**Product**
A six-axis collaborative palletizer for cartons, with its gripper, on a control cabinet and a fork-liftable base.

**Who needs it, and why**
- Builders of packaging machines put it at the end of their lines, under their own name.
- Their customers have little floor space, and move a station between lines.

**Goals**
- Payload 20 kg at the tool flange, gripper included
- Fill a pallet on either side, up to 1,200 x 1,200 mm, pushed up against the base
- Stacks up to 1,600 mm above the floor, pallet included
- Reference carton 400 x 300 x 250 mm; 6 a minute over two shifts
- Cartons placed within 3 mm
- A power failure drops neither arm nor carton

**Limits**
- Floor space 1.7 x 1.4 m, without the arm's sweep
- Mass at most 450 kg
- Single-phase 230 V, at most 2.5 kW; compressed air at 6 bar is at hand
- Floors up to 8 mm out of level
- Packaging halls, 5 to 40 °C, with board dust

**Must fit**
- Tool flange ISO 9409-1-80-6-M8, for builders' own grippers
- Forks up to 150 x 60 mm
- Pallets to EN 13698
- The line's scanners, guards and emergency stops
- ISO 10218 and ISO/TS 15066

**Volume and cost**
- 120 stations a year
- Works cost at most €17,000

**Our shop**
We mill, turn, cut and fold sheet, weld, powder coat, print plastics and assemble electronics. Suppliers nearby offer casting of every kind, forging, moulding, extrusion, grinding, heat treatment, plating and tube bending.

# The design

**What the pallets ask of the arm**

1. **Reach.** On each side of the base, three lengths of 150 x 100 x 5 mm box section form a rail that carries the pallet sensor. It is open at the fork pockets and the middle feet, and its top lies at 140 mm, just under the pallet's. A pallet pushed home against it starts 440 mm from the centre line; at 290 mm, a high stack would meet the arm's conduit. The far carton's centre is then 1,490 mm sideways and 505 mm forward, or 1,573 mm from the arm's axis. The cups hang 317 mm below the wrist. On the first layer (144 mm pallet, 250 mm carton) the wrist therefore works at 711 mm, and on a 1,600 mm stack at 1,917 mm.

2. **Mounting height.** An arm on the 225 mm deck has its shoulder at 446 mm. At the top layer its 1,670 mm of links reach only √(1,670² − 1,471²) + 125 = 916 mm, which is too short. A lifting column would solve this, but adds a driven axis to a €17,000 station. I fix the arm's foot at 1,261 mm, so the shoulder is at 1,482 mm. Links of 890 and 780 mm then put the tool 1,606 mm out on the lowest layer.

3. **Folding.** The forearm runs beside the upper arm, with 104 mm between the tubes, so that the elbow can bend 160°.

**Keeping 1.8 m of arm upright**

4. **Load path.** The arm could stand on the cabinet, but 2 mm sheet would flex. Instead a 180 x 180 x 8 mm steel column stands on the deck, and the cabinet is lowered over it, with a 3 mm gap round its head plate. At 1,100 Nm the column's top tilts 0.2 mrad, which is 0.35 mm at the gripper.

5. **Tipping.** Stretched out, the moving arm and load weigh 63.5 kg, centred 1.07 m out; the rest is about 335 kg. With feet only under the base, 0.24 m from the centre, 335 × 0.24 − 63.5 × 0.83 = 28 kg m, or 270 Nm, is left. The shoulder can add 435 Nm. Two outriggers behind the pallets move the tipping line to about 0.35 m and leave some 700 Nm. They also stop the pallets. Floor brackets behind them keep the station from walking.

**Torque at each axis**

6. **Shoulder, J2.** Level and loaded: 27.3 × 0.333 + 10.2 × 1.212 + 3.25 × 1.677 + 2.8 × 1.780 + 20 × 1.795 = 67.8 kg m, or 665 Nm. Two shifts a day call for this within the continuous rating. A 6 Nm motor, 160:1 and 80% efficiency give 768 Nm. At 120:1 it would be 576 Nm, too little. At 3,200 rpm the joint turns at 120°/s. The current limit sets the peak to 1,100 Nm.
   - Structure: the 115 mm tube sees 33 MPa where it is bored to a 3.5 mm wall.
   - Screws: sixteen M6 on 174 mm hold 16 × 10 kN × 0.15 × 0.087 m = 2,090 Nm.

7. **Base, J1.** It carries no gravity torque, but its bearing takes J2's moment and about 136 Nm from the sideways offset: √(1,100² + 136²) = 1,108 Nm, against 1,127 Nm. It gets the same drive as J2.

8. **Elbow, J3.** 26.4 kg m, or 259 Nm, against 281 Nm rated and 480 Nm peak. The gear sets the limit. The 95 mm tube sees 22 MPa at peak.

9. **Wrist, J4 to J6.** With the gripper down, J4 holds about 28 Nm of its 52. J5 holds only a carton's eccentricity, and J6 only accelerates. All three share one drive, with 105 Nm peak and 180°/s.

10. **Holding.** Spring-applied brakes hold 1,040, 640 and 100 Nm at the three joint sizes, at least 1.5 times the static load.

**Three drives instead of six**

11. Each drive is a closed unit: strain wave gear with crossed roller bearing, frameless motor, brake, two encoders and board. It is run in on the bench and slides into its housing from the front; the wrist's boards are wider than their pilots and follow from the rear. Ready-made actuators would save assembly, but add their own housings and a supplier's margin.

12. Output screws are reached from the cap's opening, through holes in the housing's inner flange and notches in the motor case. A drive can be changed without breaking a bond.

**Getting air and current past six joints**

13. Power and bus leads pass through the hollow shafts. The wrist's liner leaves 10 mm, already shared by three leads, so the 10 mm air tube runs outside in a 25 mm conduit. A half-turn bight of 105 mm radius behind the foot gives slack for J1.

14. Two manifolds carry 36 bellows cups over 245 x 289 mm. At 0.04 MPa below atmosphere they pull 36 × 962 mm² × 0.04 = 1,385 N, against 128 N for a 13 kg carton. Check valves close uncovered cups. The air valve keeps its state when power fails.

15. The 48 V arm circuit and 24 V control circuit are separate. A stop first brakes the arm on a ramp, then cuts power to motors, gate drivers and brakes, which close.

**How the pieces are made at 120 a year**

- *Joint housings, arm foot, upper arm adapters, forearm root:* A356 sand castings, machined. Seven housings come from four patterns. Die-casting tools wouldn't pay at 120 to 240 a year. Shapes need draft, even walls and 2.5 mm inside radii.
- *Link tubes:* 6061, sawn and bored at the ends, bonded to their adapters with twelve radial screws at each end.
- *Forearm tip, tool flange, motor cases, rear flanges:* 6061, turned and drilled.
- *Output flanges, cable tubes:* 7075, turned.
- *Rotor shafts:* 42CrMo4, turned, hardened at the seal, ground.
- *Base and pedestal:* S235 plate and box section, laser cut or sawn, welded, powder coated. The 44 mm riser is flame cut and milled.
- *Cabinet:* 1.5 and 2 mm DC01, laser cut and folded, with a 6 mm S235 floor frame welded in.
- *Caps:* ABS V0, moulded; 840 a year in four shapes.
- *Manifolds:* 6063 extruded section, sawn and drilled.
- *Bought:* gears, motors, bearings, brakes, encoders, seals, cups, ejectors, levelling feet and electrical devices.

**Order of assembly and service**

1. Weld and coat base, pedestal and cabinet. Fit outriggers and feet.
2. Bolt down the pedestal. Wire the cabinet, lower it over the pedestal and screw it from below.
3. Fit riser and arm foot.
4. Build and zero the drives.
5. Bond the long links with their housings, then insert the drives.
6. Join the arm from the foot outward, plug in leads, fit caps.
7. Fit gripper and conduit. Anchor the floor brackets to the test floor, then test stops, earth and vacuum.
8. On site, level the feet and anchor the floor brackets.

For service, sling the arm, remove the cap, unplug the drive, take off the board if it is a wrist's, and undo the output and housing screws.

**Check against the brief**

- *20 kg, gripper included:* met with the gripper hanging: J2 at 87%, J3 at 92% of rated. The gripper takes about 7 kg with the tool flange and J6's output. Those two weigh some 1.2 kg; counted on top of the 20 kg, they bring J2 to 89% and J3 to 96%. A 13 kg carton held out level would exceed J4's rating, so the controller must be set to refuse that pose under load.
- *1,200 mm pallets:* the far corner is met, at 1,573 mm with 1,606 mm available. Low places beside the cabinet are to be tested.
- *1,600 mm stack:* to be tested. As J1 turns, the conduit reaches about 420 mm from the centre line, so beside the bare base, layers above 1,220 mm would have to start 130 mm in. The rails hold the pallets 150 mm off. The 150 − 130 = 20 mm that this leaves beside the conduit is to be tested over J1's whole swing.
- *6 a minute:* to be tested. Two swings of 1.6 s, four strokes of 1.2 s and 1 s of gripping suggest 9 s, which leaves 1 s for the claws to close and open.
- *Within 3 mm:* to be tested.
- *Power failure:* missed for the carton. Brakes hold the arm, which is to be tested; the carton holds only while air pressure lasts. If the compressor stops too, the carton falls: spring-closed claws, opened by air, must hold it from below, to be tested with power and air cut and a full carton lifted. Their mass comes off the 13 kg, and their way out between cartons has to be worked out.
- *Floor space:* met, 1.47 x 1.19 m over isolator knob and floor brackets, of 1.7 x 1.4 m.
- *450 kg:* met by estimate, 386 kg.
- *2.5 kW:* not shown yet. 40 A × 48 V + 59 W for the brakes + 120 W = 2.1 kW, or about 2.3 kW from the mains at an assumed 90% efficiency. J2's full peak is therefore available only at lower speeds. The supplies must reach at least 84%, and a little more for the boards' logic and gates, which aren't in the sum. Their makers must confirm it, or the 40 A limit must come down.
- *8 mm floor error:* met; the feet's stems stand 145 − 126 = 19 mm above the foot bars, so they can be screwed out by those 8 mm on full thread, and bracket slots allow 10 mm either way.
- *Forks:* met, pockets 192 x 92 mm clear for forks of 150 x 60 mm.
- *Tool flange:* met for pitch circle, threads, dowel, 50 mm pilot and rim. The flange is 104 mm across, where the standard has 100, so its last 8 mm at the gripper's face are turned down to 100 mm for grippers that centre on the rim.
- *Pallets to EN 13698:* sensors face the blocks; to be tested.
- *Line's safety devices:* met, three two-channel sockets.
- *Hall heat and dust:* filtered cabinet and sealed joints; to be tested.
- *ISO 10218, ISO/TS 15066:* to be tested. Near people, the builder's scanner must slow or stop the arm.
- *€17,000:* not costed; bought parts, castings and shop hours must be added up before release. Fixed height, shared drives, shared patterns and sand casting serve it.

A weak spot is J1's bearing, at 98% of its limit in normal running. If power fails in motion, J2's brake loads it too. An 8 Nm brake would put √(1,280² + 136²) = 1,287 Nm on it, which is over the limit, so both shoulder drives have 6.5 Nm brakes: 6.5 × 160 = 1,040 Nm still holds 1.5 times the static load, and puts √(1,040² + 136²) = 1,049 Nm on the bearing before gear friction, which adds to the brake's grip. At 80% efficiency J2 could pass on up to 1,040 / 0.8 = 1,300 Nm, less what slows its rotor, and that is over the limit. The stop must be worked out with the rotor's inertia before release; if it stays over, J2 needs a weaker brake or J1 a larger bearing. The gear supplier must confirm what it stands in such a stop. The same stop adds up to 1,300 − 665 = 635 Nm of tipping moment, against the 700 Nm to spare. It can also shift the station, so the floor brackets must be anchored before the arm runs. With weaker brakes the arm runs on further, and its stopping distance is to be measured. So is the most that these brakes grip: at 7 Nm the bearing would be over its limit even without friction, with √(1,120² + 136²) = 1,128 Nm.

The claws aren't in the model that follows yet, and hold up its release.

design.py (build123d, millimetres) builds the pieces and their assembly, and ends with product, the parts list, where each made piece names the folder of its shop programs. Its other words: bodies: what moves as one, the first standing still; joins: how the copies of a body hold; joints: a tree, each at 0 in the pose drawn; after: joints that move first; holds_by: the pair that keeps a setting, or hand, or load; stops: copies that meet at the end of a range; couples: gears, screws, belts and cables; cables: drawn only; order: each copy with the way it comes from, and how far; show: about six seconds of the product at work; yearly: how many are made in a year; spec: the ratings, loads, sizes and flows of such a product; drives: what moves each axis; tools: tool points with their payload; unit: two parts of one bought reducer or screw; tolerances: datums, sizes and fits that matter, by piece. Part 1 of 5:

FILE: design.py
"""Six-axis collaborative palletizer, 20 kg, on a control cabinet and a fork-liftable base."""

from dataclasses import dataclass
from math import cos, radians, sin, tan

from build123d import *


# ---------------------------------------------------------------- shop standards
PITCH = {3: 0.5, 4: 0.7, 5: 0.8, 6: 1, 8: 1.25, 10: 1.5, 12: 1.75, 16: 2}
TAP_DRILL = {3: 2.5, 4: 3.3, 5: 4.2, 6: 5, 8: 6.8, 10: 8.5, 12: 10.2, 16: 14}
CLEARANCE = {3: 3.4, 4: 4.5, 5: 5.5, 6: 6.6, 8: 9, 10: 11, 12: 13.5, 16: 18}
CAP_HEAD = {3: (5.5, 2.5), 4: (7, 3), 5: (8.5, 4), 6: (10, 5), 8: (13, 6), 10: (16, 8), 12: (18, 10)}  # ISO 4762: head, key
CAP_WASHER = {3: (3.2, 7, 0.5), 4: (4.3, 9, 0.8)}  # nylon, to seal a screw's head: bore, outside, thickness
G18, G18_PITCH = 9.73, 0.907  # G1/8 pipe thread
FIT = 0.04  # play of a pilot, taken off the spigot
WIDE_FIT = 0.08  # of a motor case's pilot
GRIP = 0.02  # interference of a bearing's seat; half of it on a journal. The rotor bearings' C3 clearance takes it up
BOND = 0.1  # play of a bonded seat
LEAD = 0.5  # lead-in chamfer
EDGE_BREAK = 0.3  # free cut edges of base and cabinet are dressed so with a flap disc, before welding and coating
TRUE_POSITION, WIDE_POSITION = 0.025, 0.04  # zone of a dowel hole and its pilot; of the wide pilot of a shoulder's motor case
DRAFT = tan(radians(1.2))  # of castings and mouldings
CAST_R = 2.5  # inside corners of castings

# ---------------------------------------------------------------- base
BASE_FRONT, BASE_REAR, BASE_HALF = -750, 510, 290
DECK_Z, DECK_T, SKIRT_Z, SKIRT_T = 225, 10, 20, 8
FORK_X, FORK_Z, FORK_W, FORK_H, FORK_WALL = (-285, 135), 80, 200, 100, 4
CROSS_RIB_X = (-160, 160)
FOOT_BAR_W, FOOT_BAR_T, FOOT_BAR_Z = 70, 16, 110
FEET_X, FEET_Y = (-705, -80), 240
FOOT_NOTCH = 110
OUTRIGGER_W, OUTRIGGER_H, OUTRIGGER_WALL, OUTRIGGER_L = 80, 180, 5, 592
OUTRIGGER_FOOT_Y, END_CAP_T = 510, 4
OUTRIGGER_BOLTS = [(y, z) for y in (40, 110, 180, 250) for z in (80, 190)]
KEY_HOLE = 18  # in an outrigger's rear wall, behind each of its screws
BRACKET_L, BRACKET_H, BRACKET_T, BRACKET_Z, BRACKET_PITCH = 112, 60, 15, 96, 54
FOOT_BLOCK_L, FOOT_BLOCK_W, FOOT_BLOCK_R = 90, 60, 6
LEVELLER_D, LEVELLER_H, PAD_T = 82, 145, 3
ANCHOR_Y, ANCHOR_W, ANCHOR_H, ANCHOR_L, ANCHOR_T, ANCHOR_BEND = 440, 110, 140, 85, 6, 8  # floor bracket behind each outrigger
ANCHOR_HOLE, ANCHOR_AT, ANCHOR_PITCH = 14, 55, 64  # its holes for two M12 floor anchors
ANCHOR_SCREWS, ANCHOR_SCREW_Z, ANCHOR_TRAVEL, ANCHOR_WASHER = (-35, 0, 35), 110, 20, (16, 8.4, 1.6)  # its slots follow the levelling
SIDE_RAIL_W, SIDE_RAIL_H, SIDE_RAIL_WALL, SIDE_RAIL_Z = 150, 100, 5, 90  # holds the pallets clear of the conduit; its top lies just under theirs
FRONT_RAIL, MIDDLE_RAIL, REAR_RAIL = (-740, -390), (-20, 35), (330, 490)  # ends of its three lengths, which leave fork pockets and middle feet open
SENSOR_X, SENSOR_Z, SENSOR_L, SENSOR_SINK = 425, 70, 55, 1  # faces the corner block of an EN 13698 pallet that stands against the outrigger
DECK_GROMMET = (176, 140)

# ---------------------------------------------------------------- pedestal and riser
COLUMN_W, COLUMN_WALL = 180, 8
SOLE_W, SOLE_T, SOLE_PITCH = 320, 15, 270
SOLE_BOLTS = [(a * u, b * v) for u, v in ((SOLE_PITCH / 2, 60), (60, SOLE_PITCH / 2)) for a in (1, -1) for b in (1, -1)]
GUSSET_W, GUSSET_H = 62, 250
CROWN_W, CROWN_CORNER, CROWN_T, CROWN_Z = 220, 30, 19.5, 1217
RISER_W, RISER_CORNER, RISER_T, RISER_BORE, RISER_CIRCLE = 240, 28, 44, 80, 130
RISER_EDGE = 1  # chamfer round its top
MOUNT_Z = CROWN_Z + RISER_T
CROWN_GAP, RISER_GASKET_T = 3, 3  # the cabinet's top clears the crown plate, and foam seals it to the riser

# ---------------------------------------------------------------- cabinet
FRONT, REAR, HALF, TOP_Z, CORNER_R, SHEET = -745, 225, 210, 1215, 40, 2
BREAK_X, SLOPE = -170, 20
BEND_R = 2
FLOOR_T, FLOOR_RIM, REAR_FLANGE = 6, 35, 25
FLOOR_BOLTS = [(x, y) for x in (-640, -420, 10) for y in (-190, 190)]
DOOR_FRONT, DOOR_REAR, DOOR_LOW, DOOR_HIGH, DOOR_BREAK = -667, -80, 270, 1087, -324
DOOR_T, DOOR_DEPTH, DOOR_GAP, DOOR_SWING = 1.5, 16, 3, 100
HINGE_X, HINGE_Y, HINGE_Z = DOOR_REAR + 20, 9 - HALF, (400, 950)
LATCH_X, LATCH_Z, LATCH_W, LATCH_H, SPINDLE_DROP, LATCH_SCREWS = -612, 615, 27, 115, 30, (45, -50)
STOP_LOW, STOP_HIGH, STOP_WIDTH = 320, 900, 22
BUFFER_W, BUFFER_T, BUFFER_GAP = 12, 4.5, 3  # foam on the door stop, which keeps the latch tight
DOOR_SEAL_LAND, DOOR_SEAL_T, DOOR_SEAL_SQUEEZE = 3, 5, 1  # the door squeezes a quarter of what overhangs the land
FAN_Z, FAN_W, FAN_CUT, FAN_PITCH = 530, 150, 124, 136
EXHAUST_Z = 1020
ISOLATOR_Z, ISOLATOR_W, ISOLATOR_PITCH = 775, 64, 48
POCKET_Z, POCKET_W, POCKET_H = 888, 225, 158
SCREEN_U, SCREEN_L, SCREEN_W, SCREEN_RIM = -283, 268, 322, 14  # u runs up the console to its break
BUTTON_U, BUTTON_PITCH = -496, 58
BUTTON_Y, STOP_Y = [k * BUTTON_PITCH for k in (2.5, 1.5, 0.5, -0.5, -2.5)], -1.5 * BUTTON_PITCH
LAMP_U, LAMP_Y, KEY_U, PORT_U = -58, 136, -74, -45
CONDUIT_X, CONDUIT_Y, CONDUIT_D = 50, 160, 25
SLACK_AT, SLACK_R = (260, 283, 1235), 105  # centre and radius of the conduit's bight behind the arm's foot
ARM_GLAND_X, ARM_CABLE_D, MAINS_D = 182, 14, 10
MAINS_AT, SOCKETS_AT = (-150, 580), [(-90, 300), (-50, 300)]  # y, z on the rear panel
SAFETY_AT = [(y, 420) for y in (0, 40, 80)]  # sockets for scanner or guard, outside emergency stops and the conveyor's stop link
CORD_Z, CORD_OFF, CORD_CLIPS = 680, 7, (60, -300, -600)  # the mains cord runs along the far wall to the isolator
REGULATOR_AT, VALVE_AT, AIR_AT, SIGNAL_AT = (-60, 700), (40, 720), (130, 840), (-10, 860)  # outside on the rear panel
PLATE_X, PLATE_Z, PLATE_W, PLATE_H, PLATE_T, PLATE_Y = -440, 610, 500, 640, 4, 180  # backplate
PLATE_SCREWS = [(u, v) for u in (-232, 232) for v in (-305, 305)]
RAIL_V, RAIL_L, DUCT_V, DUCT_L, DUCT_PITCH = 20, 440, (-80, 120), 460, 20
RAIL_SCREWS = (-210, 210)
SUPPLY_AT, SUPPLY_SIZE = (-80, -210), (278, 178, 64)
CHOPPER_AT, CHOPPER_SIZE = (160, -180), (130, 100, 50)
CONTROLLER_AT, CONTROLLER_SIZE = (-40, 232), (300, 150, 50)

# ---------------------------------------------------------------- arm
FOOT_H, FOOT_D, FOOT_FLANGE_T, FOOT_CONE, FOOT_ROOM, FOOT_CIRCLE = 90, 238, 12, (222, 204), (184, 174), 214
FOOT_CORNER = 8  # chamfer under its top, which takes the ends of the J1 output's threads
FOOT_SCALLOP_D, FOOT_SOCKET_Z, FOOT_SOCKET_X = 20, 38, 102
FOOT_SLOT_L, FOOT_SLOT_W, FOOT_SLOT_DEPTH = 10, 8.02, 10  # for the foot's second dowel
SOCKET_THREAD, SOCKET_SEAT, SOCKET_DEPTH, BASE_PLUG_L = 25, 34, 18, 36  # the arm's connector
UPPER_ARM, FOREARM = 890, 780
WRIST_OFFSET = 225
UPPER_D, FORE_D, TUBE_WALL = 115, 95, 4
SPIGOT_L, SPIGOT_WALL, SEAT_WALL = 45, 6.5, 3.5  # a tube's ends are bored to this wall
TUBE_SCREW_AT, TUBE_SCREWS, SCREW_SINK = 10, 12, 0.2
WAY_WALL, TIP_WAY_WALL, ADAPTER_NOSE, TIP_NOSE = 6, 4, 6, 5  # a link adapter's pilot: its wall round the cable way, and its length
CRADLE_L, CRADLE_BORE = 40, 18  # foam ring that carries the leads half way along a link tube
ROOT_L, NECK_L, FORE_ROOT_L, FORE_TIP_L = 118, 84, 82, 44
LEAN, DROOP = 1.5, 1.5  # upper arm from upright, forearm from level
SEAM = 1  # gap between a housing and the link that it turns
TOOL_D, TOOL_L = 104, 35
ISO_CIRCLE, ISO_PILOT, ISO_BOLTS = 80, 50, 6  # ISO 9409-1-80-6-M8
ISO_RIM, ISO_RIM_L = 100, 8  # the flange is turned down to it at the gripper's face
TOOL_ROOF, TOOL_BOARD_D, TOOL_BOARD_PITCH, TOOL_SPACER, TOOL_SOCKET_Z = 14, 46, 38, 12, -20
TOOL_BUS_X, TOOL_SENSOR_X, TOOL_SENSOR_PLUG = 3, -15, (10, 4.5, 8)  # plugs on the tool board
BAND_W, BAND_T, SADDLE_ANGLE = 14, 0.8, 85
BOARD_T = 1.6

# ---------------------------------------------------------------- gripper
HEAD_H, HEAD_TIP_D, STEM_D, STEM_L, STEM_SEAT = 26, 72, 25, 76, 8
STEM_FLATS, STEM_PLAY, SOCKET_R = 19, 0.1, 4  # the stem's ends are keyed in head and foot
STEM_FOOT_D, STEM_FOOT_H, STEM_FOOT_CIRCLE = 70, 18, 54
BRIDGE_L, BRIDGE_W, BRIDGE_T = 110, 210, 8
MANIFOLD_L, MANIFOLD_W, MANIFOLD_H, MANIFOLD_Y = 246, 126, 48, 85
MANIFOLD_WALL, MANIFOLD_SIDE, MANIFOLD_FLOOR, MANIFOLD_RIB = 3, 4, 6, 17
BRIDGE_BOLTS = [(x, y) for x in (-40, 40) for y in (-40, 5)]  # on a manifold, y outward
END_PLATE_T, GASKET_T, GASKET_GAP = 4, 1, 0.8
END_SCREWS = [(y, z) for y in (-56.5, 56.5) for z in (-6.5, -41.5)]
CUP_PITCH, CUP_ROWS, CUP_COLUMNS, CUP_D, CUP_H = 42, 6, 3, 35, 56
EJECTOR_Y, EJECTOR_L, EJECTOR_W, EJECTOR_H, EJECTOR_PITCH = 42, 170, 34, 30, 150
SEAL_D, SEAL_CORD, SEAL_GROOVE = 18, 2, 1.5  # O-ring round an ejector's suction port


@dataclass(frozen=True)
class Joint:
    """One size of joint. z runs from the face of the link that it turns toward its cap; x points along the branch."""

    name: str
    ratio: int
    d: float  # housing
    wall: float
    axis: float  # height of the branch
    face: float  # the branch's face
    branch_d: float
    branch_t: float
    blend: float
    low: float  # low side of the rim
    slant: tuple  # where the rim starts to fall, and ends
    bulge: float
    rib: tuple  # faces of the inner flange
    stock: float
    ramp: tuple  # where the cap starts to rise, and ends
    ledge: float  # how far the cap's seat is milled into the wall
    lug_d: float
    cap_screw: int
    dome: tuple  # diameter, top
    pilot: float
    corner: float  # radius behind the branch's face
    blind: float  # depth of the output screws' threads in that face; 0 if they run through
    link: tuple  # bolt circle, thread and count for a link adapter
    flange: tuple  # output flange: diameter of the seal's track, thickness, diameter of the rim that centres the gear
    seal: tuple  # lip seal: diameter, width
    gear_d: float
    out: tuple  # output bolt circle, thread, count
    access: float  # way for the output screws and their driver, through inner flange and motor case
    mount: float  # circle of the housing screws, their dowel and the keeper screws
    keeper: tuple  # thread, length and count of the screws that hold the output flange on its gear
    ring: tuple  # circular spline: diameter, bolt circle, thread
    cup_d: float
    stack: tuple  # rear faces of hat, outer race, inner race and circular spline
    lip: float
    tube: tuple  # cable tube: outside, bore
    guide: tuple  # the bearing that carries its rear end
    shaft: tuple  # rotor shaft: bore, nose, rotor seat, collar
    bearing: tuple
    stator: tuple  # outside, bore, length
    brake: tuple  # diameter, height, bolt circle, thread
    spacers: float  # their circle
    board: tuple  # diameter, flat, centre hole
    screws: tuple  # lengths: output, gear, housing, brake, link
    dowel: tuple
    wire: float  # power and motor leads
    lead_way: float  # width of the motor leads' slot
    bus: float
    onward: str  # the plug that feeds the next joint

    r = property(lambda s: s.d / 2)
    room = property(lambda s: s.d / 2 - s.wall)
    top = property(lambda s: s.axis + s.branch_d / 2 + 3)
    spline_z = property(lambda s: s.stack[3])
    front_bearing_z = property(lambda s: s.spline_z + 6)
    floor_z = property(lambda s: s.front_bearing_z + s.bearing[2])
    stator_z = property(lambda s: s.floor_z + 2)
    rear_bearing_z = property(lambda s: s.stator_z + s.stator[2] + 2)
    case_z = property(lambda s: s.rear_bearing_z + 3)
    brake_z = property(lambda s: s.case_z + 7)
    encoder_z = property(lambda s: s.brake_z + s.brake[1])
    head_z = property(lambda s: s.encoder_z + 9)
    board_z = property(lambda s: s.head_z + HEAD_T + BOARD_SPACER)
    shaft_z = property(lambda s: (s.stack[2] - 4, s.encoder_z + 6))
    tail = property(lambda s: s.bearing[0])  # the shaft behind its rear bearing
    hub_z = property(lambda s: (s.rear_bearing_z + s.bearing[2], s.encoder_z - 2))
    guide_z = property(lambda s: s.encoder_z - 2)
    rotor_nut_z = property(lambda s: s.shaft_z[1] - RING_NUT)
    tube_nut_z = property(lambda s: s.head_z - READ_GAP)
    wave_z = property(lambda s: s.stack[2] + 1)  # front of the wave generator
    washer = property(lambda s: CAP_WASHER[s.cap_screw])
    nose_z = property(lambda s: 2 - s.branch_t)
    tube_z = property(lambda s: (s.nose_z + 3, s.head_z + HEAD_T))
    seat = property(lambda s: s.room + s.ledge)  # of the cap's gasket
    cap_z = property(lambda s: s.low - 2 - CAP_T)
    cap_high = property(lambda s: s.top - 2 - CAP_T)  # its underside over the branch
    half_pitch = property(lambda s: 180 / s.out[2])
    crowded = property(lambda s: s.out[2] > 12)  # no room for a lug or dowel between an access hole and a housing screw
    lug_angle = property(lambda s: 90 if s.crowded else 90 - s.half_pitch / 2)
    dowel_angle = property(lambda s: s.lug_angle if s.crowded else 0.6 * s.half_pitch)  # the motor case's dowel stands under a side lug, or between an access hole and a screw
    relief = property(lambda s: max(s.gear_d + 2, s.out[0] + s.access + 1))  # the gear's room is cleared, and the inner flange's front faced, to here
    rear_relief = property(lambda s: min(s.relief, 2 * (s.room - CAST_R) - 1))  # and its back to here
    access_depth = property(lambda s: s.rib[1] - s.rib[0] + s.stock + CAST_R + 0.5)  # past the corner behind that flange
    iron_z = property(lambda s: s.stator_z + s.stator[2] * 7 / 8)  # the end winding starts here
    lead_z = property(lambda s: s.stator_z + s.stator[2] * 15 / 16)
    notch_r = property(lambda s: (s.stator[0] + s.lead_way) / 2 + 0.5)

    @property
    def lugs(self):
        """The side lugs stand between the drivers' ways to the output screws and the housing screws."""
        r, side = self.seat - CAP_GAP - self.washer[1] / 2 - 0.5, radians(self.lug_angle)
        return [*[(r * cos(side), k * r * sin(side)) for k in (1, -1)], *[(-self.bulge - r * cos(radians(40)), k * r * sin(radians(40))) for k in (1, -1)]]


CAP_T, CAP_GAP, CAP_SQUEEZE, LUG_H = 2.5, 2, 0.8, 18
CAP_R, CAP_BEND = CAP_T / 2, 2 * CAP_T  # a cap's inside corners: at its dome's foot, and in its two bends
GATE_TAB = (16, 12, 4)  # its width at root and tip, and its depth
CORNER_KNOB = (44, 166)  # diameter and top of the small dome by which the corner cap is pulled
SHAFT_SEAL, SEAL_SINK, SEAL_STOP = (3.5, 4), 0.5, 1  # section of a rotor shaft's seal, how far it is sunk, and the shoulder that it stops on
SHIM = 0.5  # behind the rear rotor bearing; it is picked from a set, to leave under 0.05 of end float
RING_NUT, FINE_PITCH, READ_GAP = 3, 1, 0.5  # the nuts of wave generator and encoder rings, and the air under the read head
KEEPER_DEPTH, COLLAR = 11, (2, 4)  # the keeper screws' threads; a cable tube's collar, over its seat and long
RIM_ROOT = 2  # of an output flange's rim, where it stands out behind the lip seal
GROMMET_L, GROMMET_LIP, GROMMET_GRIP = 10, 2, 0.3  # the grommets are drawn free, and squeeze this much on seat and leads
LINER_T, LINER_GRIP = 1, 0.1  # wall and interference of a cable tube's liner
HUB_TEETH, HUB_ROOT, HUB_TIP, HUB_PLAY = 24, 3.5, 6, 0.1  # spline of a brake's hub, over the shaft's diameter
HEAD_T, BOARD_SPACER, RING_SCREWS, SHAFT_FLAT, LEAD_ANGLE = 3, 8, 12, 1, -30
HEAT_Y, HEAT_TIP, HEAT_W, HEAT_POST, HEAT_ARM = -51, -14, 16, 10, 5  # heat bridge under the switches of J1 to J3: y of its post and tip, and its sections
HEAT_SCREWS, HEAT_SINK, PAD_GAP, PAD_FREE = [(k * 4, HEAT_Y) for k in (-1, 1)], 8, 1, 1.25

# Housing sizes come first; everything from "pilot" on is inside
SHOULDER = Joint("Shoulder", 160, d=204, wall=6, axis=131, face=117, branch_d=196, branch_t=14, blend=8, low=170, slant=(48, -70), bulge=29,
                 rib=(75, 86), stock=1.5, ramp=(38, 70), ledge=2, lug_d=12, cap_screw=4, dome=(126, 205),
                 pilot=56, corner=20, blind=13, link=(78, 8, 8), flange=(190, 9, 194), seal=(198, 5), gear_d=190, out=(180, 6, 18), access=15, mount=174, keeper=(4, 20, 6), ring=(155, 140, 8), cup_d=115,
                 stack=(13.5, 44, 48, 67), lip=8, tube=(27, 24), guide=(30, 37, 4), shaft=(34, 40, 48, 50), bearing=(45, 58, 7), stator=(110, 64, 40),
                 brake=(90, 18, 80, 4), spacers=100, board=(114, 44, 24), screws=(55, 100, 25, 20, 25), dowel=(6, 16), wire=4, lead_way=14, bus=3.5, onward="centre power")
ELBOW = Joint("Elbow", 160, d=160, wall=5, axis=113, face=96, branch_d=152, branch_t=12, blend=7, low=146, slant=(38, -52), bulge=20,
              rib=(61, 70), stock=1.5, ramp=(30, 56), ledge=2, lug_d=10, cap_screw=4, dome=(125, 181),
              pilot=56, corner=CAST_R, blind=0, link=(78, 8, 8), flange=(146, 7, 146), seal=(153, 6), gear_d=142, out=(132, 5, 12), access=10, mount=132, keeper=(4, 20, 4), ring=(115, 100, 5), cup_d=82,
              stack=(10.5, 35, 38, 51), lip=6, tube=(23, 20), guide=(25, 32, 4), shaft=(28, 35, 42, 45), bearing=(40, 52, 7), stator=(88, 55, 32),
              brake=(80, 18, 70, 4), spacers=100, board=(114, 44, 24), screws=(45, 80, 20, 20, 25), dowel=(5, 14), wire=4, lead_way=14, bus=3.5, onward="wrist feed")
WRIST = Joint("Wrist", 100, d=112, wall=5, axis=66, face=59, branch_d=106, branch_t=9, blend=2.5, low=92, slant=(27, -40), bulge=14,
              rib=(42, 49), stock=1.5, ramp=(20, 36), ledge=1.5, lug_d=8, cap_screw=3, dome=(83, 146),
              pilot=28, corner=CAST_R, blind=0, link=(64, 5, 6), flange=(94, 6, 94), seal=(103, 5), gear_d=90, out=(82, 4, 8), access=9.5, mount=82, keeper=(3, 16, 4), ring=(70, 62, 3), cup_d=52,
              stack=(9, 23, 26, 35), lip=4, tube=(14.5, 12), guide=(15, 21, 4), shaft=(18, 22, 27, 28.5), bearing=(25, 37, 7), stator=(54, 35, 20),
              brake=(52, 13, 45, 3), spacers=62, board=(74, 26, 14), screws=(30, 60, 16, 16, 16), dowel=(4, 10), wire=2.5, lead_way=10, bus=3, onward="centre power")
LONG_FACE = WRIST_OFFSET - WRIST.axis  # branch of the J5 housing
UPPER_TUBE_L = UPPER_ARM - SHOULDER.face - ROOT_L - NECK_L - ELBOW.face
FORE_TUBE_L = FOREARM - ELBOW.axis - FORE_ROOT_L - FORE_TIP_L - WRIST.face

# Plugs on the driver boards: x, y of each, and its length (along y), width and height
PLUGS = {
    114: {"side power": (25, 0), "centre power": (-26, 0), "wrist feed": (-17, 0), "side bus": (30, 17), "centre bus": (4, 21), "motor": (23, -24), "brake": (37, 27), "encoder": (37, -12)},
    74: {"side power": (14, 0), "centre power": (-17, 0), "side bus": (13, 13.5), "centre bus": (3, 18), "motor": (13, -14), "brake": (20, 17), "encoder": (21, -7)},
}
PLUG_SIZES = {
    114: {"power": (16, 8.5, 24), "feed": (10, 5, 19), "bus": (14, 4.5, 8), "motor": (18, 8.5, 24), "brake": (6, 4.5, 8), "encoder": (10.5, 3.5, 6)},
    74: {"power": (10, 5, 19), "bus": (14, 4.5, 8), "motor": (13, 5.5, 19), "brake": (6, 4.5, 8), "encoder": (10.5, 3.5, 6)},
}
POSTS = {  # count, pitch and hole of the heavy plugs
    114: {"power": (2, 7.2, 4.5), "feed": (2, 5, 1.8), "motor": (3, 5, 3.2)},
    74: {"power": (2, 5, 1.8), "motor": (3, 3.5, 1.7)},
}

ON_BASE = (Align.CENTER, Align.CENTER, Align.MIN)
HANGING = (Align.CENTER, Align.CENTER, Align.MAX)


# ================================================================ features
def outline(*points, on=Plane.XY):
    """A polygon; a third number chamfers that corner."""
    corners = []
    for before, point, after in zip(points[-1:] + points[:-1], points, points[1:] + points[:1]):
        here = Vector(*point[:2])
        corners += [here + (Vector(*other[:2]) - here).normalized() * point[2] for other in (before, after)] if len(point) > 2 else [here]
    with BuildSketch(on) as sketch:
        Polygon(*corners, align=None)
    return sketch.sketch


def turn(*points, mode=Mode.ADD):
    """Revolves a half section of (radius, z) corners about z."""
    revolve(outline(*points, on=Plane.XZ), Axis.Z, mode=mode)


def ring(outside, bore, z0, z1, mode=Mode.ADD):
    turn((bore / 2, z0), (outside / 2, z0), (outside / 2, z1), (bore / 2, z1), mode=mode)


def octagon(width, corner, on=Plane.XY):
    return outline(*[(a * width / 2, b * width / 2, corner) for a, b in ((1, 1), (-1, 1), (-1, -1), (1, -1))], on=on)


def polar(circle, count, start=0, z=0):
    return [Rot(0, 0, start + k * 360 / count) * Pos(circle / 2, 0, z) for k in range(count)]


def square(pitch, other=None):
    return [(a * pitch / 2, b * (other or pitch) / 2) for a in (-1, 1) for b in (-1, 1)]


class Drilled(BasePartObject):
    """A hole that runs down from its location; a blind one ends in the drill's point."""

    def __init__(self, d, depth, blind=False):
        tool = Solid.make_cylinder(d / 2, depth, Plane((0, 0, 0), z_dir=(0, 0, -1)))
        if blind:
            tool = tool.fuse(Solid.make_cone(d / 2, 0, d / 2 / tan(radians(59)), Plane((0, 0, -depth), z_dir=(0, 0, -1))))
        super().__init__(tool, mode=Mode.SUBTRACT)


def tapped(size, depth):
    """A blind thread, drilled three pitches deeper."""
    Drilled(size, depth)
    Drilled(TAP_DRILL[size], depth + 3 * PITCH[size], blind=True)


def dress(edges, size):
    """Breaks cut edges; a size of 0 leaves the piece as laser or saw cut it."""
    if size:
        chamfer(edges, size)


def radial(radius, z, count, start=0):
    """Places on a cylinder, with their z pointing outward."""
    return [spot * Rot(0, 90, 0) for spot in polar(2 * radius, count, start, z)]


# ================================================================ standard parts
def hex_socket(key, top, depth):
    with BuildSketch(Plane.XY.offset(top)) as socket:
        RegularPolygon(key / 2, 6, major_radius=False)
    extrude(socket.sketch, amount=-depth, mode=Mode.SUBTRACT)


def make_cap_screw(d, length):
    head, key = CAP_HEAD[d]
    with BuildPart() as screw:
        turn((0, -length), (d / 2, -length, d / 10), (d / 2, 0), (head / 2, 0), (head / 2, d, d / 12), (0, d))
        hex_socket(key, d, 0.55 * d)
    return screw.part


def make_button_screw(d, length):
    head, high = 1.9 * d, 0.55 * d
    with BuildPart() as screw:
        turn((0, -length), (d / 2, -length, d / 10), (d / 2, 0), (head / 2, 0), (head / 2, 0.15 * high), (0.4 * head, 0.65 * high), (0.42 * d, high), (0, high))
        hex_socket(0.625 * d, high, 0.6 * high)
    return screw.part


def make_countersunk_screw(d, length):
    with BuildPart() as screw:
        turn((0, -length), (d / 2, -length, d / 10), (d / 2, -0.62 * d), (1.12 * d, 0), (0, 0))
        hex_socket(0.625 * d, 0, 0.4 * d)
    return screw.part


def make_dowel(d, length):
    with BuildPart() as pin:
        turn((0, 0), (d / 2, 0, d / 10), (d / 2, length, d / 10), (0, length))
    return pin.part


def make_nut(d, flats, height):
    with BuildPart() as nut:
        with BuildSketch():
            RegularPolygon(flats / 2, 6, major_radius=False)
            Circle(d / 2, mode=Mode.SUBTRACT)
        extrude(amount=height)
    return nut.part


def make_spacer(length, stud):
    """M3 hexagon spacer, male and female."""
    with BuildPart() as spacer:
        with BuildSketch():
            RegularPolygon(2.5, 6, major_radius=False)
        extrude(amount=length)
        Cylinder(1.5, stud, align=HANGING)
        with Locations((0, 0, length)):
            Drilled(3, min(6.5, length - 0.5))
    return spacer.part


def make_ring(outside, bore, z0, z1, edge=0.3):
    with BuildPart() as piece:
        turn((bore / 2, z0, edge), (outside / 2, z0, edge), (outside / 2, z1, edge), (bore / 2, z1, edge))
    return piece.part


def make_gland(thread, bore):
    """Cable gland; its thread points down through the panel."""
    with BuildPart() as gland:
        with BuildSketch():
            RegularPolygon(thread / 2 + 2, 6, major_radius=False)
        extrude(amount=5)
        turn((0, -10), (thread / 2, -10), (thread / 2, 5), (thread / 2 + 1, 5), (thread / 2 + 1, 22, 3), (0, 22))
        Hole(bore / 2)
    return gland.part


def make_plug(length, width, height):
    """A keyed board socket with its plug in it."""
    with BuildPart() as plug:
        with BuildSketch():
            Rectangle(width, length)
        extrude(amount=height)
        chamfer(plug.edges().filter_by(Axis.Z).group_by(Axis.Y)[0], width / 4)
    return plug.part


# ================================================================ joint housings
def branch_plane(s, face=None):
    return Plane((face or s.face, 0, s.axis), x_dir=(0, 0, 1), z_dir=(1, 0, 0))


def oval(s, radius, z):
    """The housing's plan where it bulges."""
    with BuildSketch(Plane.XY.offset(z)) as plan:
        with Locations((-s.bulge / 2, 0)):
            SlotCenterToCenter(s.bulge, 2 * radius)
    return plan.sketch


def housing_skin(s, face, front=SEAM, over=30):
    """Barrel, branch and bulge, before the rim is cut."""
    with BuildPart() as bulge:
        extrude(oval(s, s.r, 0), amount=s.top + over)
        split(bisect_by=Plane((0, 0, s.rib[0] - 2 * s.stock - s.r * DRAFT), z_dir=(0, -DRAFT, 1)))
        fillet(bulge.faces().sort_by(Axis.Z)[0].edges(), 3)
        split(bisect_by=Plane.YZ, keep=Keep.BOTTOM)
        split(bisect_by=Plane.XZ, keep=Keep.BOTTOM)
        mirror(about=Plane.XZ)
    with BuildPart() as skin:
        with BuildSketch(Plane((0, 0, front), x_dir=(-1, 0, 0), z_dir=(0, 0, 1))):
            Circle(s.r)
        extrude(amount=s.top + over - front)
        with BuildSketch(branch_plane(s, face)):
            Circle(s.branch_d / 2)
        extrude(amount=-face)
        fillet([e for e in skin.edges() if e.geom_type not in (GeomType.LINE, GeomType.CIRCLE)], s.blend)
        add(bulge.part)
    return skin.part


def rim_cutter(s):
    """All that lies behind the slanted rim."""
    with BuildSketch(Plane.XZ) as side:
        Polygon((-2 * s.r, s.low), (s.slant[1], s.low), (s.slant[0], s.top), (2 * s.r, s.top), (2 * s.r, s.top + 60), (-2 * s.r, s.top + 60), align=None)
        fillet([v for v in side.vertices() if abs(v.X) < s.r], s.r / 4)
    with BuildPart() as cutter:
        extrude(side.sketch, amount=s.d, dir=(0, 1, -DRAFT))
        mirror(about=Plane.XZ)
    return cutter.part


def housing_room(s, face, over=30):
    """The cored hollow, less the inner flange and the cap's lugs."""
    rib_front, rib_rear = s.rib[0] - s.stock, s.rib[1] + s.stock
    with BuildPart() as front:
        ring(2 * s.room, 0, s.seal[1] + 4, rib_front)
        fillet(front.faces().sort_by(Axis.Z)[-1].edges(), CAST_R)
    with BuildPart() as rear:
        extrude(oval(s, s.room, rib_rear), amount=s.top + over - rib_rear)
        fillet(rear.faces().sort_by(Axis.Z)[0].edges(), CAST_R)
    with BuildPart() as room:
        with BuildSketch(branch_plane(s, face - s.branch_t)):
            Circle(s.branch_d / 2 - s.wall)
        extrude(amount=s.branch_t - face)
        fillet(room.faces().sort_by(Axis.X)[-1].edges(), s.corner)
        with Locations((0, 0, rib_front)):
            Box(2 * (s.r if face > s.face else s.face), s.d, rib_rear - rib_front, align=ON_BASE, mode=Mode.SUBTRACT)
        add([front.part, rear.part])
        ring(s.ring[0] - 4 * s.stock, 0, rib_front, rib_rear)
        with BuildSketch(Plane.XY.offset(s.cap_z + s.stock)):
            for x, y in s.lugs:
                outward = Vector(x + s.bulge * (x < 0), y).normalized()
                with Locations(Vector(x, y) + outward * s.lug_d / 2):
                    SlotCenterToCenter(s.lug_d, s.lug_d, rotation=-outward.get_signed_angle(Vector(1, 0), Vector(0, 0, 1)))
        extrude(amount=-LUG_H - s.stock, mode=Mode.SUBTRACT)
    return room.part


def pilot_hole(s, depth):
    """The bore that centres an output flange or adapter, with its lead-in."""
    Drilled(s.pilot, depth)
    Cone(s.pilot / 2 - 1, s.pilot / 2 + LEAD, 1 + LEAD, align=HANGING, mode=Mode.SUBTRACT)


def housing_screws(s, z):
    """One between each two access holes, unless a side lug stands over it."""
    angles = [(2 * k + 1) * s.half_pitch for k in range(s.out[2])]
    return [polar(s.mount, 1, angle, z)[0] for angle in angles if angle not in (s.lug_angle, 360 - s.lug_angle)]


def output_holes(s):
    """Threads and dowel hole for a joint's output flange."""
    with PolarLocations(s.out[0] / 2, s.out[2]):
        if s.blind:
            tapped(s.out[1], s.blind)
        else:
            Drilled(s.out[1], s.branch_t)
    with PolarLocations(s.out[0] / 2, 1, s.half_pitch):
        Drilled(s.dowel[0], s.flange[1] + 1 if s.blind else s.branch_t, blind=s.blind > 0)


def housing(s, face):
    with BuildPart() as piece:
        add(housing_skin(s, face))
        add(rim_cutter(s), mode=Mode.SUBTRACT)
        add(housing_room(s, face), mode=Mode.SUBTRACT)
        # seat of the lip seal, the gear's room, and the pilot for the motor case
        turn((0, SEAM), (s.seal[0] / 2 + LEAD, SEAM), (s.seal[0] / 2, SEAM + LEAD), (s.seal[0] / 2, SEAM + s.seal[1]), (s.room - 1, SEAM + s.seal[1]),
             (s.room - 1, s.seal[1] + 4), (0, s.seal[1] + 4), mode=Mode.SUBTRACT)
        turn((0, SEAM), (s.relief / 2, SEAM), (s.relief / 2, s.rib[0]), (s.ring[0] / 2, s.rib[0], LEAD), (s.ring[0] / 2, s.rib[1]),
             (s.rear_relief / 2, s.rib[1]), (s.rear_relief / 2, s.rib[1] + s.stock), (0, s.rib[1] + s.stock), mode=Mode.SUBTRACT)
        with Locations(*housing_screws(s, s.rib[1])):
            Drilled(CLEARANCE[s.out[1]], s.rib[1] - s.rib[0])
        with Locations(*[spot * Rot(180, 0, 0) for spot in polar(s.out[0], s.out[2], 0, s.rib[0])]):
            Drilled(s.access, s.access_depth, blind=True)
        with Locations(*polar(s.mount, 1, s.dowel_angle, s.rib[1])):
            Drilled(s.dowel[0], s.rib[1] - s.rib[0])
        # the gasket's seat, its ledge and the lugs' tops are milled in one cut
        extrude(oval(s, s.seat, s.cap_z), amount=s.top, mode=Mode.SUBTRACT)
        with Locations(*[(x, y, s.cap_z) for x, y in s.lugs]):
            tapped(s.cap_screw, 9)
        # the branch takes the next joint's output on its outer circle, or a link adapter on its inner one
        with Locations(branch_plane(s, face)):
            pilot_hole(s, s.branch_t)
            output_holes(s)
            with PolarLocations(s.link[0] / 2, s.link[2], 180 / s.link[2]):
                Drilled(s.link[1], s.branch_t)
    return piece.part


def make_shoulder_housing():
    return housing(SHOULDER, SHOULDER.face)


def make_elbow_housing():
    return housing(ELBOW, ELBOW.face)


def make_wrist_housing():
    return housing(WRIST, WRIST.face)


def make_offset_housing():
    return housing(WRIST, LONG_FACE)


def cap_side(s, lift, floor):
    """Side view of the cap: a low floor that climbs over the branch in two rounded bends; lift raises it from its underside."""
    foot, crest = (x + 2 - 0.7 * lift for x in s.ramp)
    with BuildSketch(Plane.XZ) as side:
        Polygon((-1.5 * s.d, s.cap_z + lift), (foot, s.cap_z + lift), (crest, s.cap_high + lift), (s.d, s.cap_high + lift), (s.d, floor), (-1.5 * s.d, floor), align=None)
        for x, radius in ((foot, CAP_BEND + CAP_T - lift), (crest, CAP_BEND + lift)):
            fillet(side.vertices().filter_by_position(Axis.X, x - 1, x + 1), radius)
    return side.sketch


def cap_sheet(s):
    with BuildPart() as sheet:
        extrude(cap_side(s, CAP_T, s.cap_z - 5), amount=s.r, both=True)
        extrude(cap_side(s, 0, s.cap_z - 5), amount=s.r, both=True, mode=Mode.SUBTRACT)
    return sheet.part


def dome_section(s, dome, inset):
    r, top = dome[0] / 2 - inset, dome[1] - inset
    with BuildSketch(Plane.XZ.rotated((0, 0, 180))) as half:
        Polygon((0, s.cap_z - CAP_T), (r + CAP_T * DRAFT, s.cap_z - CAP_T), (r - (top - s.cap_z) * DRAFT, top), (0, top), align=None)
        fillet(half.vertices().group_by(Axis.Y)[-1].sort_by(Axis.X)[-1], 8 - inset)
    return half.sketch


def cap_form(s, dome, lift, floor):
    """All that lies under the cap's underside or, lifted by a wall, under its top. The dome's foot is rounded."""
    side = cap_side(s, lift, floor)
    with BuildPart() as form:
        extrude(side, amount=s.r + 20, both=True)
        plain = form.part
        bump = revolve(dome_section(s, dome, CAP_T - lift), Axis.Z)
        fillet([e for e in form.edges() if max(shape.shell().distance_to(e @ 0.5) for shape in (plain, bump)) < 0.01], CAP_R + CAP_T - lift)
    return form.part


def gate_tab(s, start, end):
    """The gate tab's outline, drawn out along x."""
    root, tip, depth = GATE_TAB
    corners = [(-tip / 2, s.cap_high - depth), (tip / 2, s.cap_high - depth), (root / 2, s.cap_high), (-root / 2, s.cap_high)]
    with BuildPart() as tab:
        extrude(outline(*corners, on=Plane.YZ.offset(start)), amount=end - start, dir=(1, 0, 0))
    return tab.part


def cap(s, dome):
    """A joint's dome covers its encoders and its driver board."""
    edge, low = s.seat - CAP_GAP, s.cap_high - GATE_TAB[2]
    with BuildPart() as piece:
        # the gate's tab hangs under the high edge, so that its vestige stands in free air below the gasket
        turn((edge - CAP_T, s.cap_high), (edge - CAP_T + LEAD, low), (edge + GATE_TAB[2] * DRAFT, low), (edge, s.cap_high))
        add(gate_tab(s, 0, s.r), mode=Mode.INTERSECT)
        with BuildPart():
            add(cap_form(s, dome, CAP_T, s.cap_z - 5))
            add(cap_form(s, dome, 0, s.cap_z - 5), mode=Mode.SUBTRACT)
            extrude(oval(s, edge, 0), amount=2 * s.top, mode=Mode.INTERSECT)
        with Locations(*[(x, y, s.cap_z + CAP_T) for x, y in s.lugs]):
            Drilled(CLEARANCE[s.cap_screw], CAP_T)
    return piece.part


def make_shoulder_cap():
    return cap(SHOULDER, SHOULDER.dome)


def make_elbow_cap():
    return cap(ELBOW, ELBOW.dome)


def make_corner_cap():
    return cap(ELBOW, CORNER_KNOB)


def make_wrist_cap():
    return cap(WRIST, WRIST.dome)


def make_cap_gasket(s):  # at its free size
    with BuildPart() as gasket:
        add(cap_sheet(s))
        extrude(oval(s, s.seat + CAP_SQUEEZE, 0), amount=s.top, mode=Mode.INTERSECT)
        extrude(oval(s, s.seat - CAP_GAP, 0), amount=s.top, mode=Mode.SUBTRACT)
    return gasket.part


# ================================================================ inside a joint
def keepers(s, z):
    """The keeper screws go in from the front, and close the drive before it meets its link."""
    return [spot * Rot(180, 0, 0) for spot in polar(s.mount, s.keeper[2], 3 * s.half_pitch, z)]


def output_flange(s):
    r, t, rim, nose = s.flange[0] / 2, s.flange[1], s.flange[2] / 2, s.nose_z
    step = [(r, t - RIM_ROOT), (rim, t - RIM_ROOT, LEAD)] if rim > r else []
    with BuildPart() as piece:
        turn((s.tube[1] / 2, nose, LEAD), ((s.pilot - FIT) / 2, nose, LEAD), ((s.pilot - FIT) / 2, 0), (r, 0, LEAD), *step, (rim, t + 2.5, LEAD),
             (s.gear_d / 2, t + 2.5, LEAD), (s.gear_d / 2, t), (s.tube[0] / 2, t, LEAD), (s.tube[0] / 2, s.tube_z[0]), (s.tube[1] / 2, s.tube_z[0]))
        with Locations(*polar(s.out[0], s.out[2], 0, t)):
            Drilled(CLEARANCE[s.out[1]], t)
        with Locations(*polar(s.out[0], 1, s.half_pitch, t)):
            Drilled(s.dowel[0], t)
        with Locations(*keepers(s, 0)):
            CounterSinkHole(CLEARANCE[s.keeper[0]] / 2, 1.12 * s.keeper[0] + SCREW_SINK, t, counter_sink_angle=90)
    return piece.part


def cable_tube(s):
    """Thin, so that it gives to its guide bearing. Its rear end has a collar and a seat for that bearing and the encoder ring, and their nut's thread."""
    r, seat, (z0, z1) = (s.tube[0] - BOND) / 2, (s.guide[0] - GRIP / 2) / 2, s.tube_z
    collar, front = (s.guide[0] + COLLAR[0]) / 2, s.guide_z - COLLAR[1]
    with BuildPart() as piece:
        turn((s.tube[1] / 2, z0), (r, z0, LEAD), (r, front - 2 * (collar - r)), (collar, front), (collar, s.guide_z), (seat, s.guide_z), (seat, z1, LEAD), (s.tube[1] / 2, z1, LEAD))
    return piece.part


def make_tube_liner(s):
    """The leads twist inside it."""
    r, z0, z1 = (s.tube[1] + LINER_GRIP) / 2, s.nose_z + GROMMET_L + 1, s.tube_z[1]
    with BuildPart() as liner:
        turn((r - LINER_T, z0), (r, z0, 0.3), (r, z1), (r + LINER_T, z1), (r + LINER_T, z1 + LINER_T), (r - LINER_T, z1 + LINER_T, LEAD))
    return liner.part


def lead_size(s, pole):
    """Of plus (1), minus (-1) or the bus cable (0)."""
    return s.wire if pole else s.bus


def tube_lane(s, pole):
    """Where each lead lies in a joint's cable tube."""
    plugs = PLUGS[s.board[0]]
    return (-2, pole * POSTS[s.board[0]][s.onward.split()[-1]][1] / 2) if pole else (plugs["centre bus"][0], plugs["centre bus"][1] - 6 * s.bus)


def branch_lane(s, pole):
    """Where it lies in the cable way of a link adapter."""
    return (0.6 * pole if pole else 2) * lead_size(s, pole), -pole * POSTS[s.board[0]]["power"][1] / 2


def lead_holes(lanes, leads, z0, z1):
    """A split grommet's three holes."""
    for pole in (1, -1, 0):
        with Locations((*lanes(pole), z1)):
            Drilled(lead_size(leads, pole) - GROMMET_GRIP, z1 - z0)


def tube_leads(s):
    """From the elbow on, the leads are the wrist's."""
    return s if s is SHOULDER else WRIST


def make_board_grommet(s):
    """Clamps the leads in the driver board's centre hole, so that no twist reaches a plug."""
    r, z0, top = (s.board[2] + GROMMET_GRIP) / 2, s.board_z - 4, s.board_z + BOARD_T
    with BuildPart() as grommet:
        turn((0, z0), (r - 1, z0), (r + LEAD, s.board_z), (r, s.board_z), (r, top), (r + LEAD, top), (r + LEAD, z0 + GROMMET_L, 1), (0, z0 + GROMMET_L))
        lead_holes(lambda pole: tube_lane(s, pole), tube_leads(s), z0, z0 + GROMMET_L)
    return grommet.part


def plug_grommet(bore, z, lanes, leads):
    """Goes into a bore whose mouth is at z."""
    r = (bore + GROMMET_GRIP) / 2
    with BuildPart() as grommet:
        turn((0, z - GROMMET_LIP), (r + GROMMET_LIP, z - GROMMET_LIP, LEAD), (r + GROMMET_LIP, z), (r, z), (r, z + GROMMET_L, 1), (0, z + GROMMET_L))
        lead_holes(lanes, leads, z - GROMMET_LIP, z + GROMMET_L)
    return grommet.part


def make_output_grommet(s):
    """Clamps the leads at the other end of their twisted length."""
    return plug_grommet(s.tube[1], s.nose_z, lambda pole: tube_lane(s, pole), tube_leads(s))


def lead_slot(s, inner, z0, z1):
    """The motor leads' way to the rear: from that radius out through the rim."""
    with BuildSketch(Plane.XY.offset(z0)) as slot:
        with PolarLocations((inner + s.r) / 2, 1, LEAD_ANGLE):
            SlotCenterToCenter(s.r - inner, s.lead_way)
    extrude(slot.sketch, amount=z1 - z0, mode=Mode.SUBTRACT)

def motor_case(s):
    """The shaft seal's seat is open to the front, so that a sleeve can back the bearing's inner ring while the shaft is pressed in."""
    journal, seat = s.bearing[0], s.bearing[1] - GRIP
    front, body = s.spline_z - s.lip, (s.ring[0] - WIDE_FIT) / 2
    seal, stop_z = journal / 2 + SHAFT_SEAL[0], s.spline_z + SEAL_SINK + SHAFT_SEAL[1]
    with BuildPart() as piece:
        turn((seal, s.spline_z, LEAD), (s.ring[0] / 2, s.spline_z), (s.ring[0] / 2, front, LEAD), (s.gear_d / 2, front, LEAD), (s.gear_d / 2, s.rib[0], LEAD),
             (body, s.rib[0]), (body, s.case_z, LEAD), (s.stator[0] / 2, s.case_z, LEAD), (s.stator[0] / 2, s.stator_z), (s.stator[0] / 2 - 2, s.stator_z),
             (s.stator[0] / 2 - 2, s.floor_z), (seat / 2, s.floor_z, LEAD), (seat / 2, s.front_bearing_z), (seal, s.front_bearing_z),
             (seal - SEAL_STOP, s.front_bearing_z - LEAD), (seal - SEAL_STOP, stop_z), (seal, stop_z))
        with Locations(*polar(s.ring[1], RING_SCREWS, 15, s.case_z)):
            Drilled(CLEARANCE[s.ring[2]], s.case_z - s.spline_z)
        with Locations(*housing_screws(s, s.rib[0])):
            Drilled(s.out[1], s.rib[0] - front)
        with Locations(*polar(s.mount, 1, s.dowel_angle, s.rib[0])):
            Drilled(s.dowel[0], s.rib[0] - front)
        with BuildSketch(Plane.XY.offset(front)):  # notches over the output screws
            with PolarLocations((s.out[0] + s.access) / 2, s.out[2]):
                SlotCenterToCenter(s.access, s.access)
        extrude(amount=s.rib[0] - front, mode=Mode.SUBTRACT)
        lead_slot(s, s.stator[0] / 2 - s.lead_way / 2, s.iron_z - 1, s.case_z)
    return piece.part


def rear_flange(s):
    seat, width = s.bearing[1] + GRIP, s.bearing[2] + SHIM  # each bearing takes the thrust of one direction on a shoulder
    r, spigot = s.ring[0] / 2 - 0.5, (s.stator[0] - FIT) / 2
    with BuildPart() as piece:
        turn((seat / 2, s.rear_bearing_z, LEAD), (spigot, s.rear_bearing_z, LEAD), (spigot, s.case_z), (r, s.case_z, LEAD), (r, s.brake_z, LEAD),
             (seat / 2 - 2, s.brake_z, LEAD), (seat / 2 - 2, s.rear_bearing_z + width), (seat / 2, s.rear_bearing_z + width))
        with Locations(*polar(s.ring[1], RING_SCREWS, 15, s.brake_z)):
            Drilled(CLEARANCE[s.ring[2]], s.brake_z - s.case_z)
        with Locations(*polar(s.brake[2], 3, 0, s.brake_z)):
            Drilled(s.brake[3], s.brake_z - s.rear_bearing_z)
        with Locations(*polar(s.spacers, 3, 60, s.brake_z)):
            Drilled(3, s.brake_z - s.rear_bearing_z)
        if s is not WRIST:
            with Locations(*[(x, y, s.brake_z) for x, y in HEAT_SCREWS]):
                Drilled(3, s.brake_z - s.rear_bearing_z)
        lead_slot(s, s.notch_r, s.case_z, s.brake_z)
    return piece.part


def rotor_shaft(s, stock=0):
    """A nut clamps the wave generator on the nose, against the journal's shoulder; another clamps brake hub and encoder ring on the tail. stock: left on the seats for grinding.

    The front journal is induction hardened where the shaft seal runs"""
    bore, nose, rotor, collar = (d / 2 for d in s.shaft)
    journal, guide, (z0, z1) = (s.bearing[0] + GRIP / 2) / 2 + stock, (s.guide[1] + GRIP / 2) / 2 - stock, s.shaft_z
    nose, rotor, tail = nose - GRIP / 4, rotor - BOND / 2, (s.tail - FIT) / 2
    with BuildPart() as piece:
        turn((bore, z0, LEAD), (nose, z0, LEAD), (nose, s.wave_z + 1.5 * FINE_PITCH), (nose + stock, s.wave_z + 2 * FINE_PITCH), (nose + stock, s.spline_z - 1),
             (journal, s.spline_z - 1, LEAD), (journal, s.floor_z), (collar, s.floor_z), (collar, s.stator_z + 2),
             (rotor, s.stator_z + 2), (rotor, s.rear_bearing_z, 0.2), (journal, s.rear_bearing_z), (journal, s.hub_z[0]), (tail, s.hub_z[0] + 1),
             (tail, z1, LEAD), (guide, z1, 0.3), (guide, s.guide_z - 0.5), (bore, s.guide_z - 0.5))
        for d, low, high in ((s.shaft[1], z0, s.spline_z - 1), (s.tail, s.brake_z + 1, z1)):  # flats that drive wave generator, brake hub and encoder ring
            with Locations((d / 2 - SHAFT_FLAT, 0, low)):
                Box(5, d, high - low, align=(Align.MIN, Align.CENTER, Align.MIN), mode=Mode.SUBTRACT)
    return piece.part


def flatted_bore(d, z0, z1):
    with BuildSketch(Plane.XY.offset(z0)) as bore:
        Circle(d / 2)
        with Locations((d / 2 - SHAFT_FLAT + FIT, 0)):
            Rectangle(5, d, align=(Align.MIN, Align.CENTER), mode=Mode.SUBTRACT)
    extrude(bore.sketch, amount=z1 - z0, mode=Mode.SUBTRACT)


def board_outline(s, diameter, hole, z=0):
    """Round, with a flat where the leads pass."""
    with BuildSketch(Plane.XY.offset(z)) as plan:
        Circle(diameter / 2)
        with Locations((s.board[1], 0)):
            Rectangle(diameter, diameter, align=(Align.MIN, Align.CENTER), mode=Mode.SUBTRACT)
        Circle(hole / 2, mode=Mode.SUBTRACT)
        with PolarLocations(s.spacers / 2, 3, 60):
            Circle(1.6, mode=Mode.SUBTRACT)
    return plan.sketch


def driver_board(s):
    with BuildPart() as board:
        extrude(board_outline(s, s.board[0], s.board[2]), amount=BOARD_T)
        for name, at in PLUGS[s.board[0]].items():
            if name.split()[-1] in POSTS[s.board[0]]:
                count, pitch, hole = POSTS[s.board[0]][name.split()[-1]]
                with Locations((*at, BOARD_T)):
                    with GridLocations(1, pitch, 1, count):
                        Drilled(hole, BOARD_T)
    return board.part


HEAT_H = SHOULDER.board_z - PAD_GAP - SHOULDER.brake_z  # the elbow's is the same


def make_heat_bridge():
    """Stands on the rear flange and reaches under the driver board's switches."""
    back, front = HEAT_Y - HEAT_POST / 2, HEAT_Y + HEAT_POST / 2
    with BuildPart() as bridge:
        extrude(outline((back, 0), (front, 0), (front, HEAT_H - HEAT_ARM), (HEAT_TIP, HEAT_H - HEAT_ARM), (HEAT_TIP, HEAT_H), (back, HEAT_H), on=Plane.YZ), amount=HEAT_W / 2, both=True)
        with Locations(*[(x, y, HEAT_H) for x, y in HEAT_SCREWS]):
            Drilled(CLEARANCE[3], HEAT_H)
            Drilled(6, HEAT_SINK)
    return bridge.part


def make_heat_pad():  # at its free thickness
    with BuildPart() as pad:
        with Locations((0, HEAT_TIP, HEAT_H)):
            Box(HEAT_W, HEAT_TIP - HEAT_Y, PAD_FREE, align=(Align.CENTER, Align.MAX, Align.MIN))
    return pad.part


def make_shoulder_output_flange():
    return output_flange(SHOULDER)


def make_elbow_output_flange():
    return output_flange(ELBOW)


def make_wrist_output_flange():
    return output_flange(WRIST)


def make_shoulder_cable_tube():
    return cable_tube(SHOULDER)


def make_elbow_cable_tube():
    return cable_tube(ELBOW)


def make_wrist_cable_tube():
    return cable_tube(WRIST)


def make_shoulder_motor_case():
    return motor_case(SHOULDER)


def make_elbow_motor_case():
    return motor_case(ELBOW)


def make_wrist_motor_case():
    return motor_case(WRIST)


def make_shoulder_rear_flange():
    return rear_flange(SHOULDER)


def make_elbow_rear_flange():
    return rear_flange(ELBOW)


def make_wrist_rear_flange():
    return rear_flange(WRIST)


def make_shoulder_rotor_shaft():
    return rotor_shaft(SHOULDER)


def make_elbow_rotor_shaft():
    return rotor_shaft(ELBOW)


def make_wrist_rotor_shaft():
    return rotor_shaft(WRIST)


def make_main_driver_board():
    return driver_board(SHOULDER)


def make_wrist_driver_board():
    return driver_board(WRIST)


def make_flexspline(s):
    t, hat, r = s.flange[1], s.stack[0], s.cup_d / 2
    with BuildPart() as piece:
        turn((r - 1, t + 1), (s.ring[0] / 2 + 1, t + 1), (s.ring[0] / 2 + 1, t), ((s.gear_d - FIT) / 2, t, LEAD), ((s.gear_d - FIT) / 2, hat), (s.ring[0] / 2 + 1, hat),
             (s.ring[0] / 2 + 1, t + 2), (r, t + 2), (r, s.spline_z - 1), (r - 1, s.spline_z - 1))
        with Locations(*polar(s.out[0], s.out[2], 0, hat)):
            Drilled(CLEARANCE[s.out[1]], hat - t)
        with Locations(*keepers(s, t)):
            Drilled(CLEARANCE[s.keeper[0]], hat - t)
    return piece.part


def raceway(s, play):
    """The vee in which the crossed rollers run."""
    r, middle, vee = s.ring[0] / 2 + play, (s.stack[0] + s.stack[1]) / 2, s.ring[2] / 2
    return [(r, middle - vee), (r - vee, middle), (r, middle + vee)]


def make_outer_race(s):
    with BuildPart() as piece:
        turn((s.ring[0] / 2 + 0.05, s.stack[0]), *raceway(s, 0.05), (s.ring[0] / 2 + 0.05, s.stack[1]), (s.gear_d / 2, s.stack[1], LEAD), (s.gear_d / 2, s.stack[0]))
        with Locations(*polar(s.out[0], s.out[2], 0, s.stack[1])):
            Drilled(CLEARANCE[s.out[1]], s.stack[1] - s.stack[0])
        with Locations(*keepers(s, s.stack[0])):
            Drilled(s.keeper[0], KEEPER_DEPTH)
    return piece.part


def ring_thread(s):
    """Depth of the tapped holes in the inner race."""
    return s.screws[1] - (s.brake_z - s.stack[2]) + 2


def make_inner_race(s):
    with BuildPart() as piece:
        turn((s.ring[0] / 2, s.stack[0] + 1), *raceway(s, 0), (s.ring[0] / 2, s.stack[2]), (s.cup_d / 2 + 1.5, s.stack[2]), (s.cup_d / 2 + 1.5, s.stack[0] + 1))
        with Locations(*polar(s.ring[1], RING_SCREWS, 15, s.stack[2])):
            Drilled(s.ring[2], ring_thread(s))
    return piece.part


def make_circular_spline(s):
    with BuildPart() as piece:
        add(make_ring(s.ring[0] - FIT, s.cup_d + 0.2, s.stack[2], s.spline_z, LEAD))
        with Locations(*polar(s.ring[1], RING_SCREWS, 15, s.spline_z)):
            Drilled(CLEARANCE[s.ring[2]], s.spline_z - s.stack[2])
    return piece.part


def make_wave_generator(s):
    with BuildPart() as piece:
        ring(s.cup_d - 2.2, 0, s.wave_z, s.spline_z - 1)
        flatted_bore(s.shaft[1], s.stack[2], s.spline_z)
        ring(s.shaft[1] + 0.8, 0, s.spline_z - 1.4, s.spline_z, mode=Mode.SUBTRACT)
    return piece.part
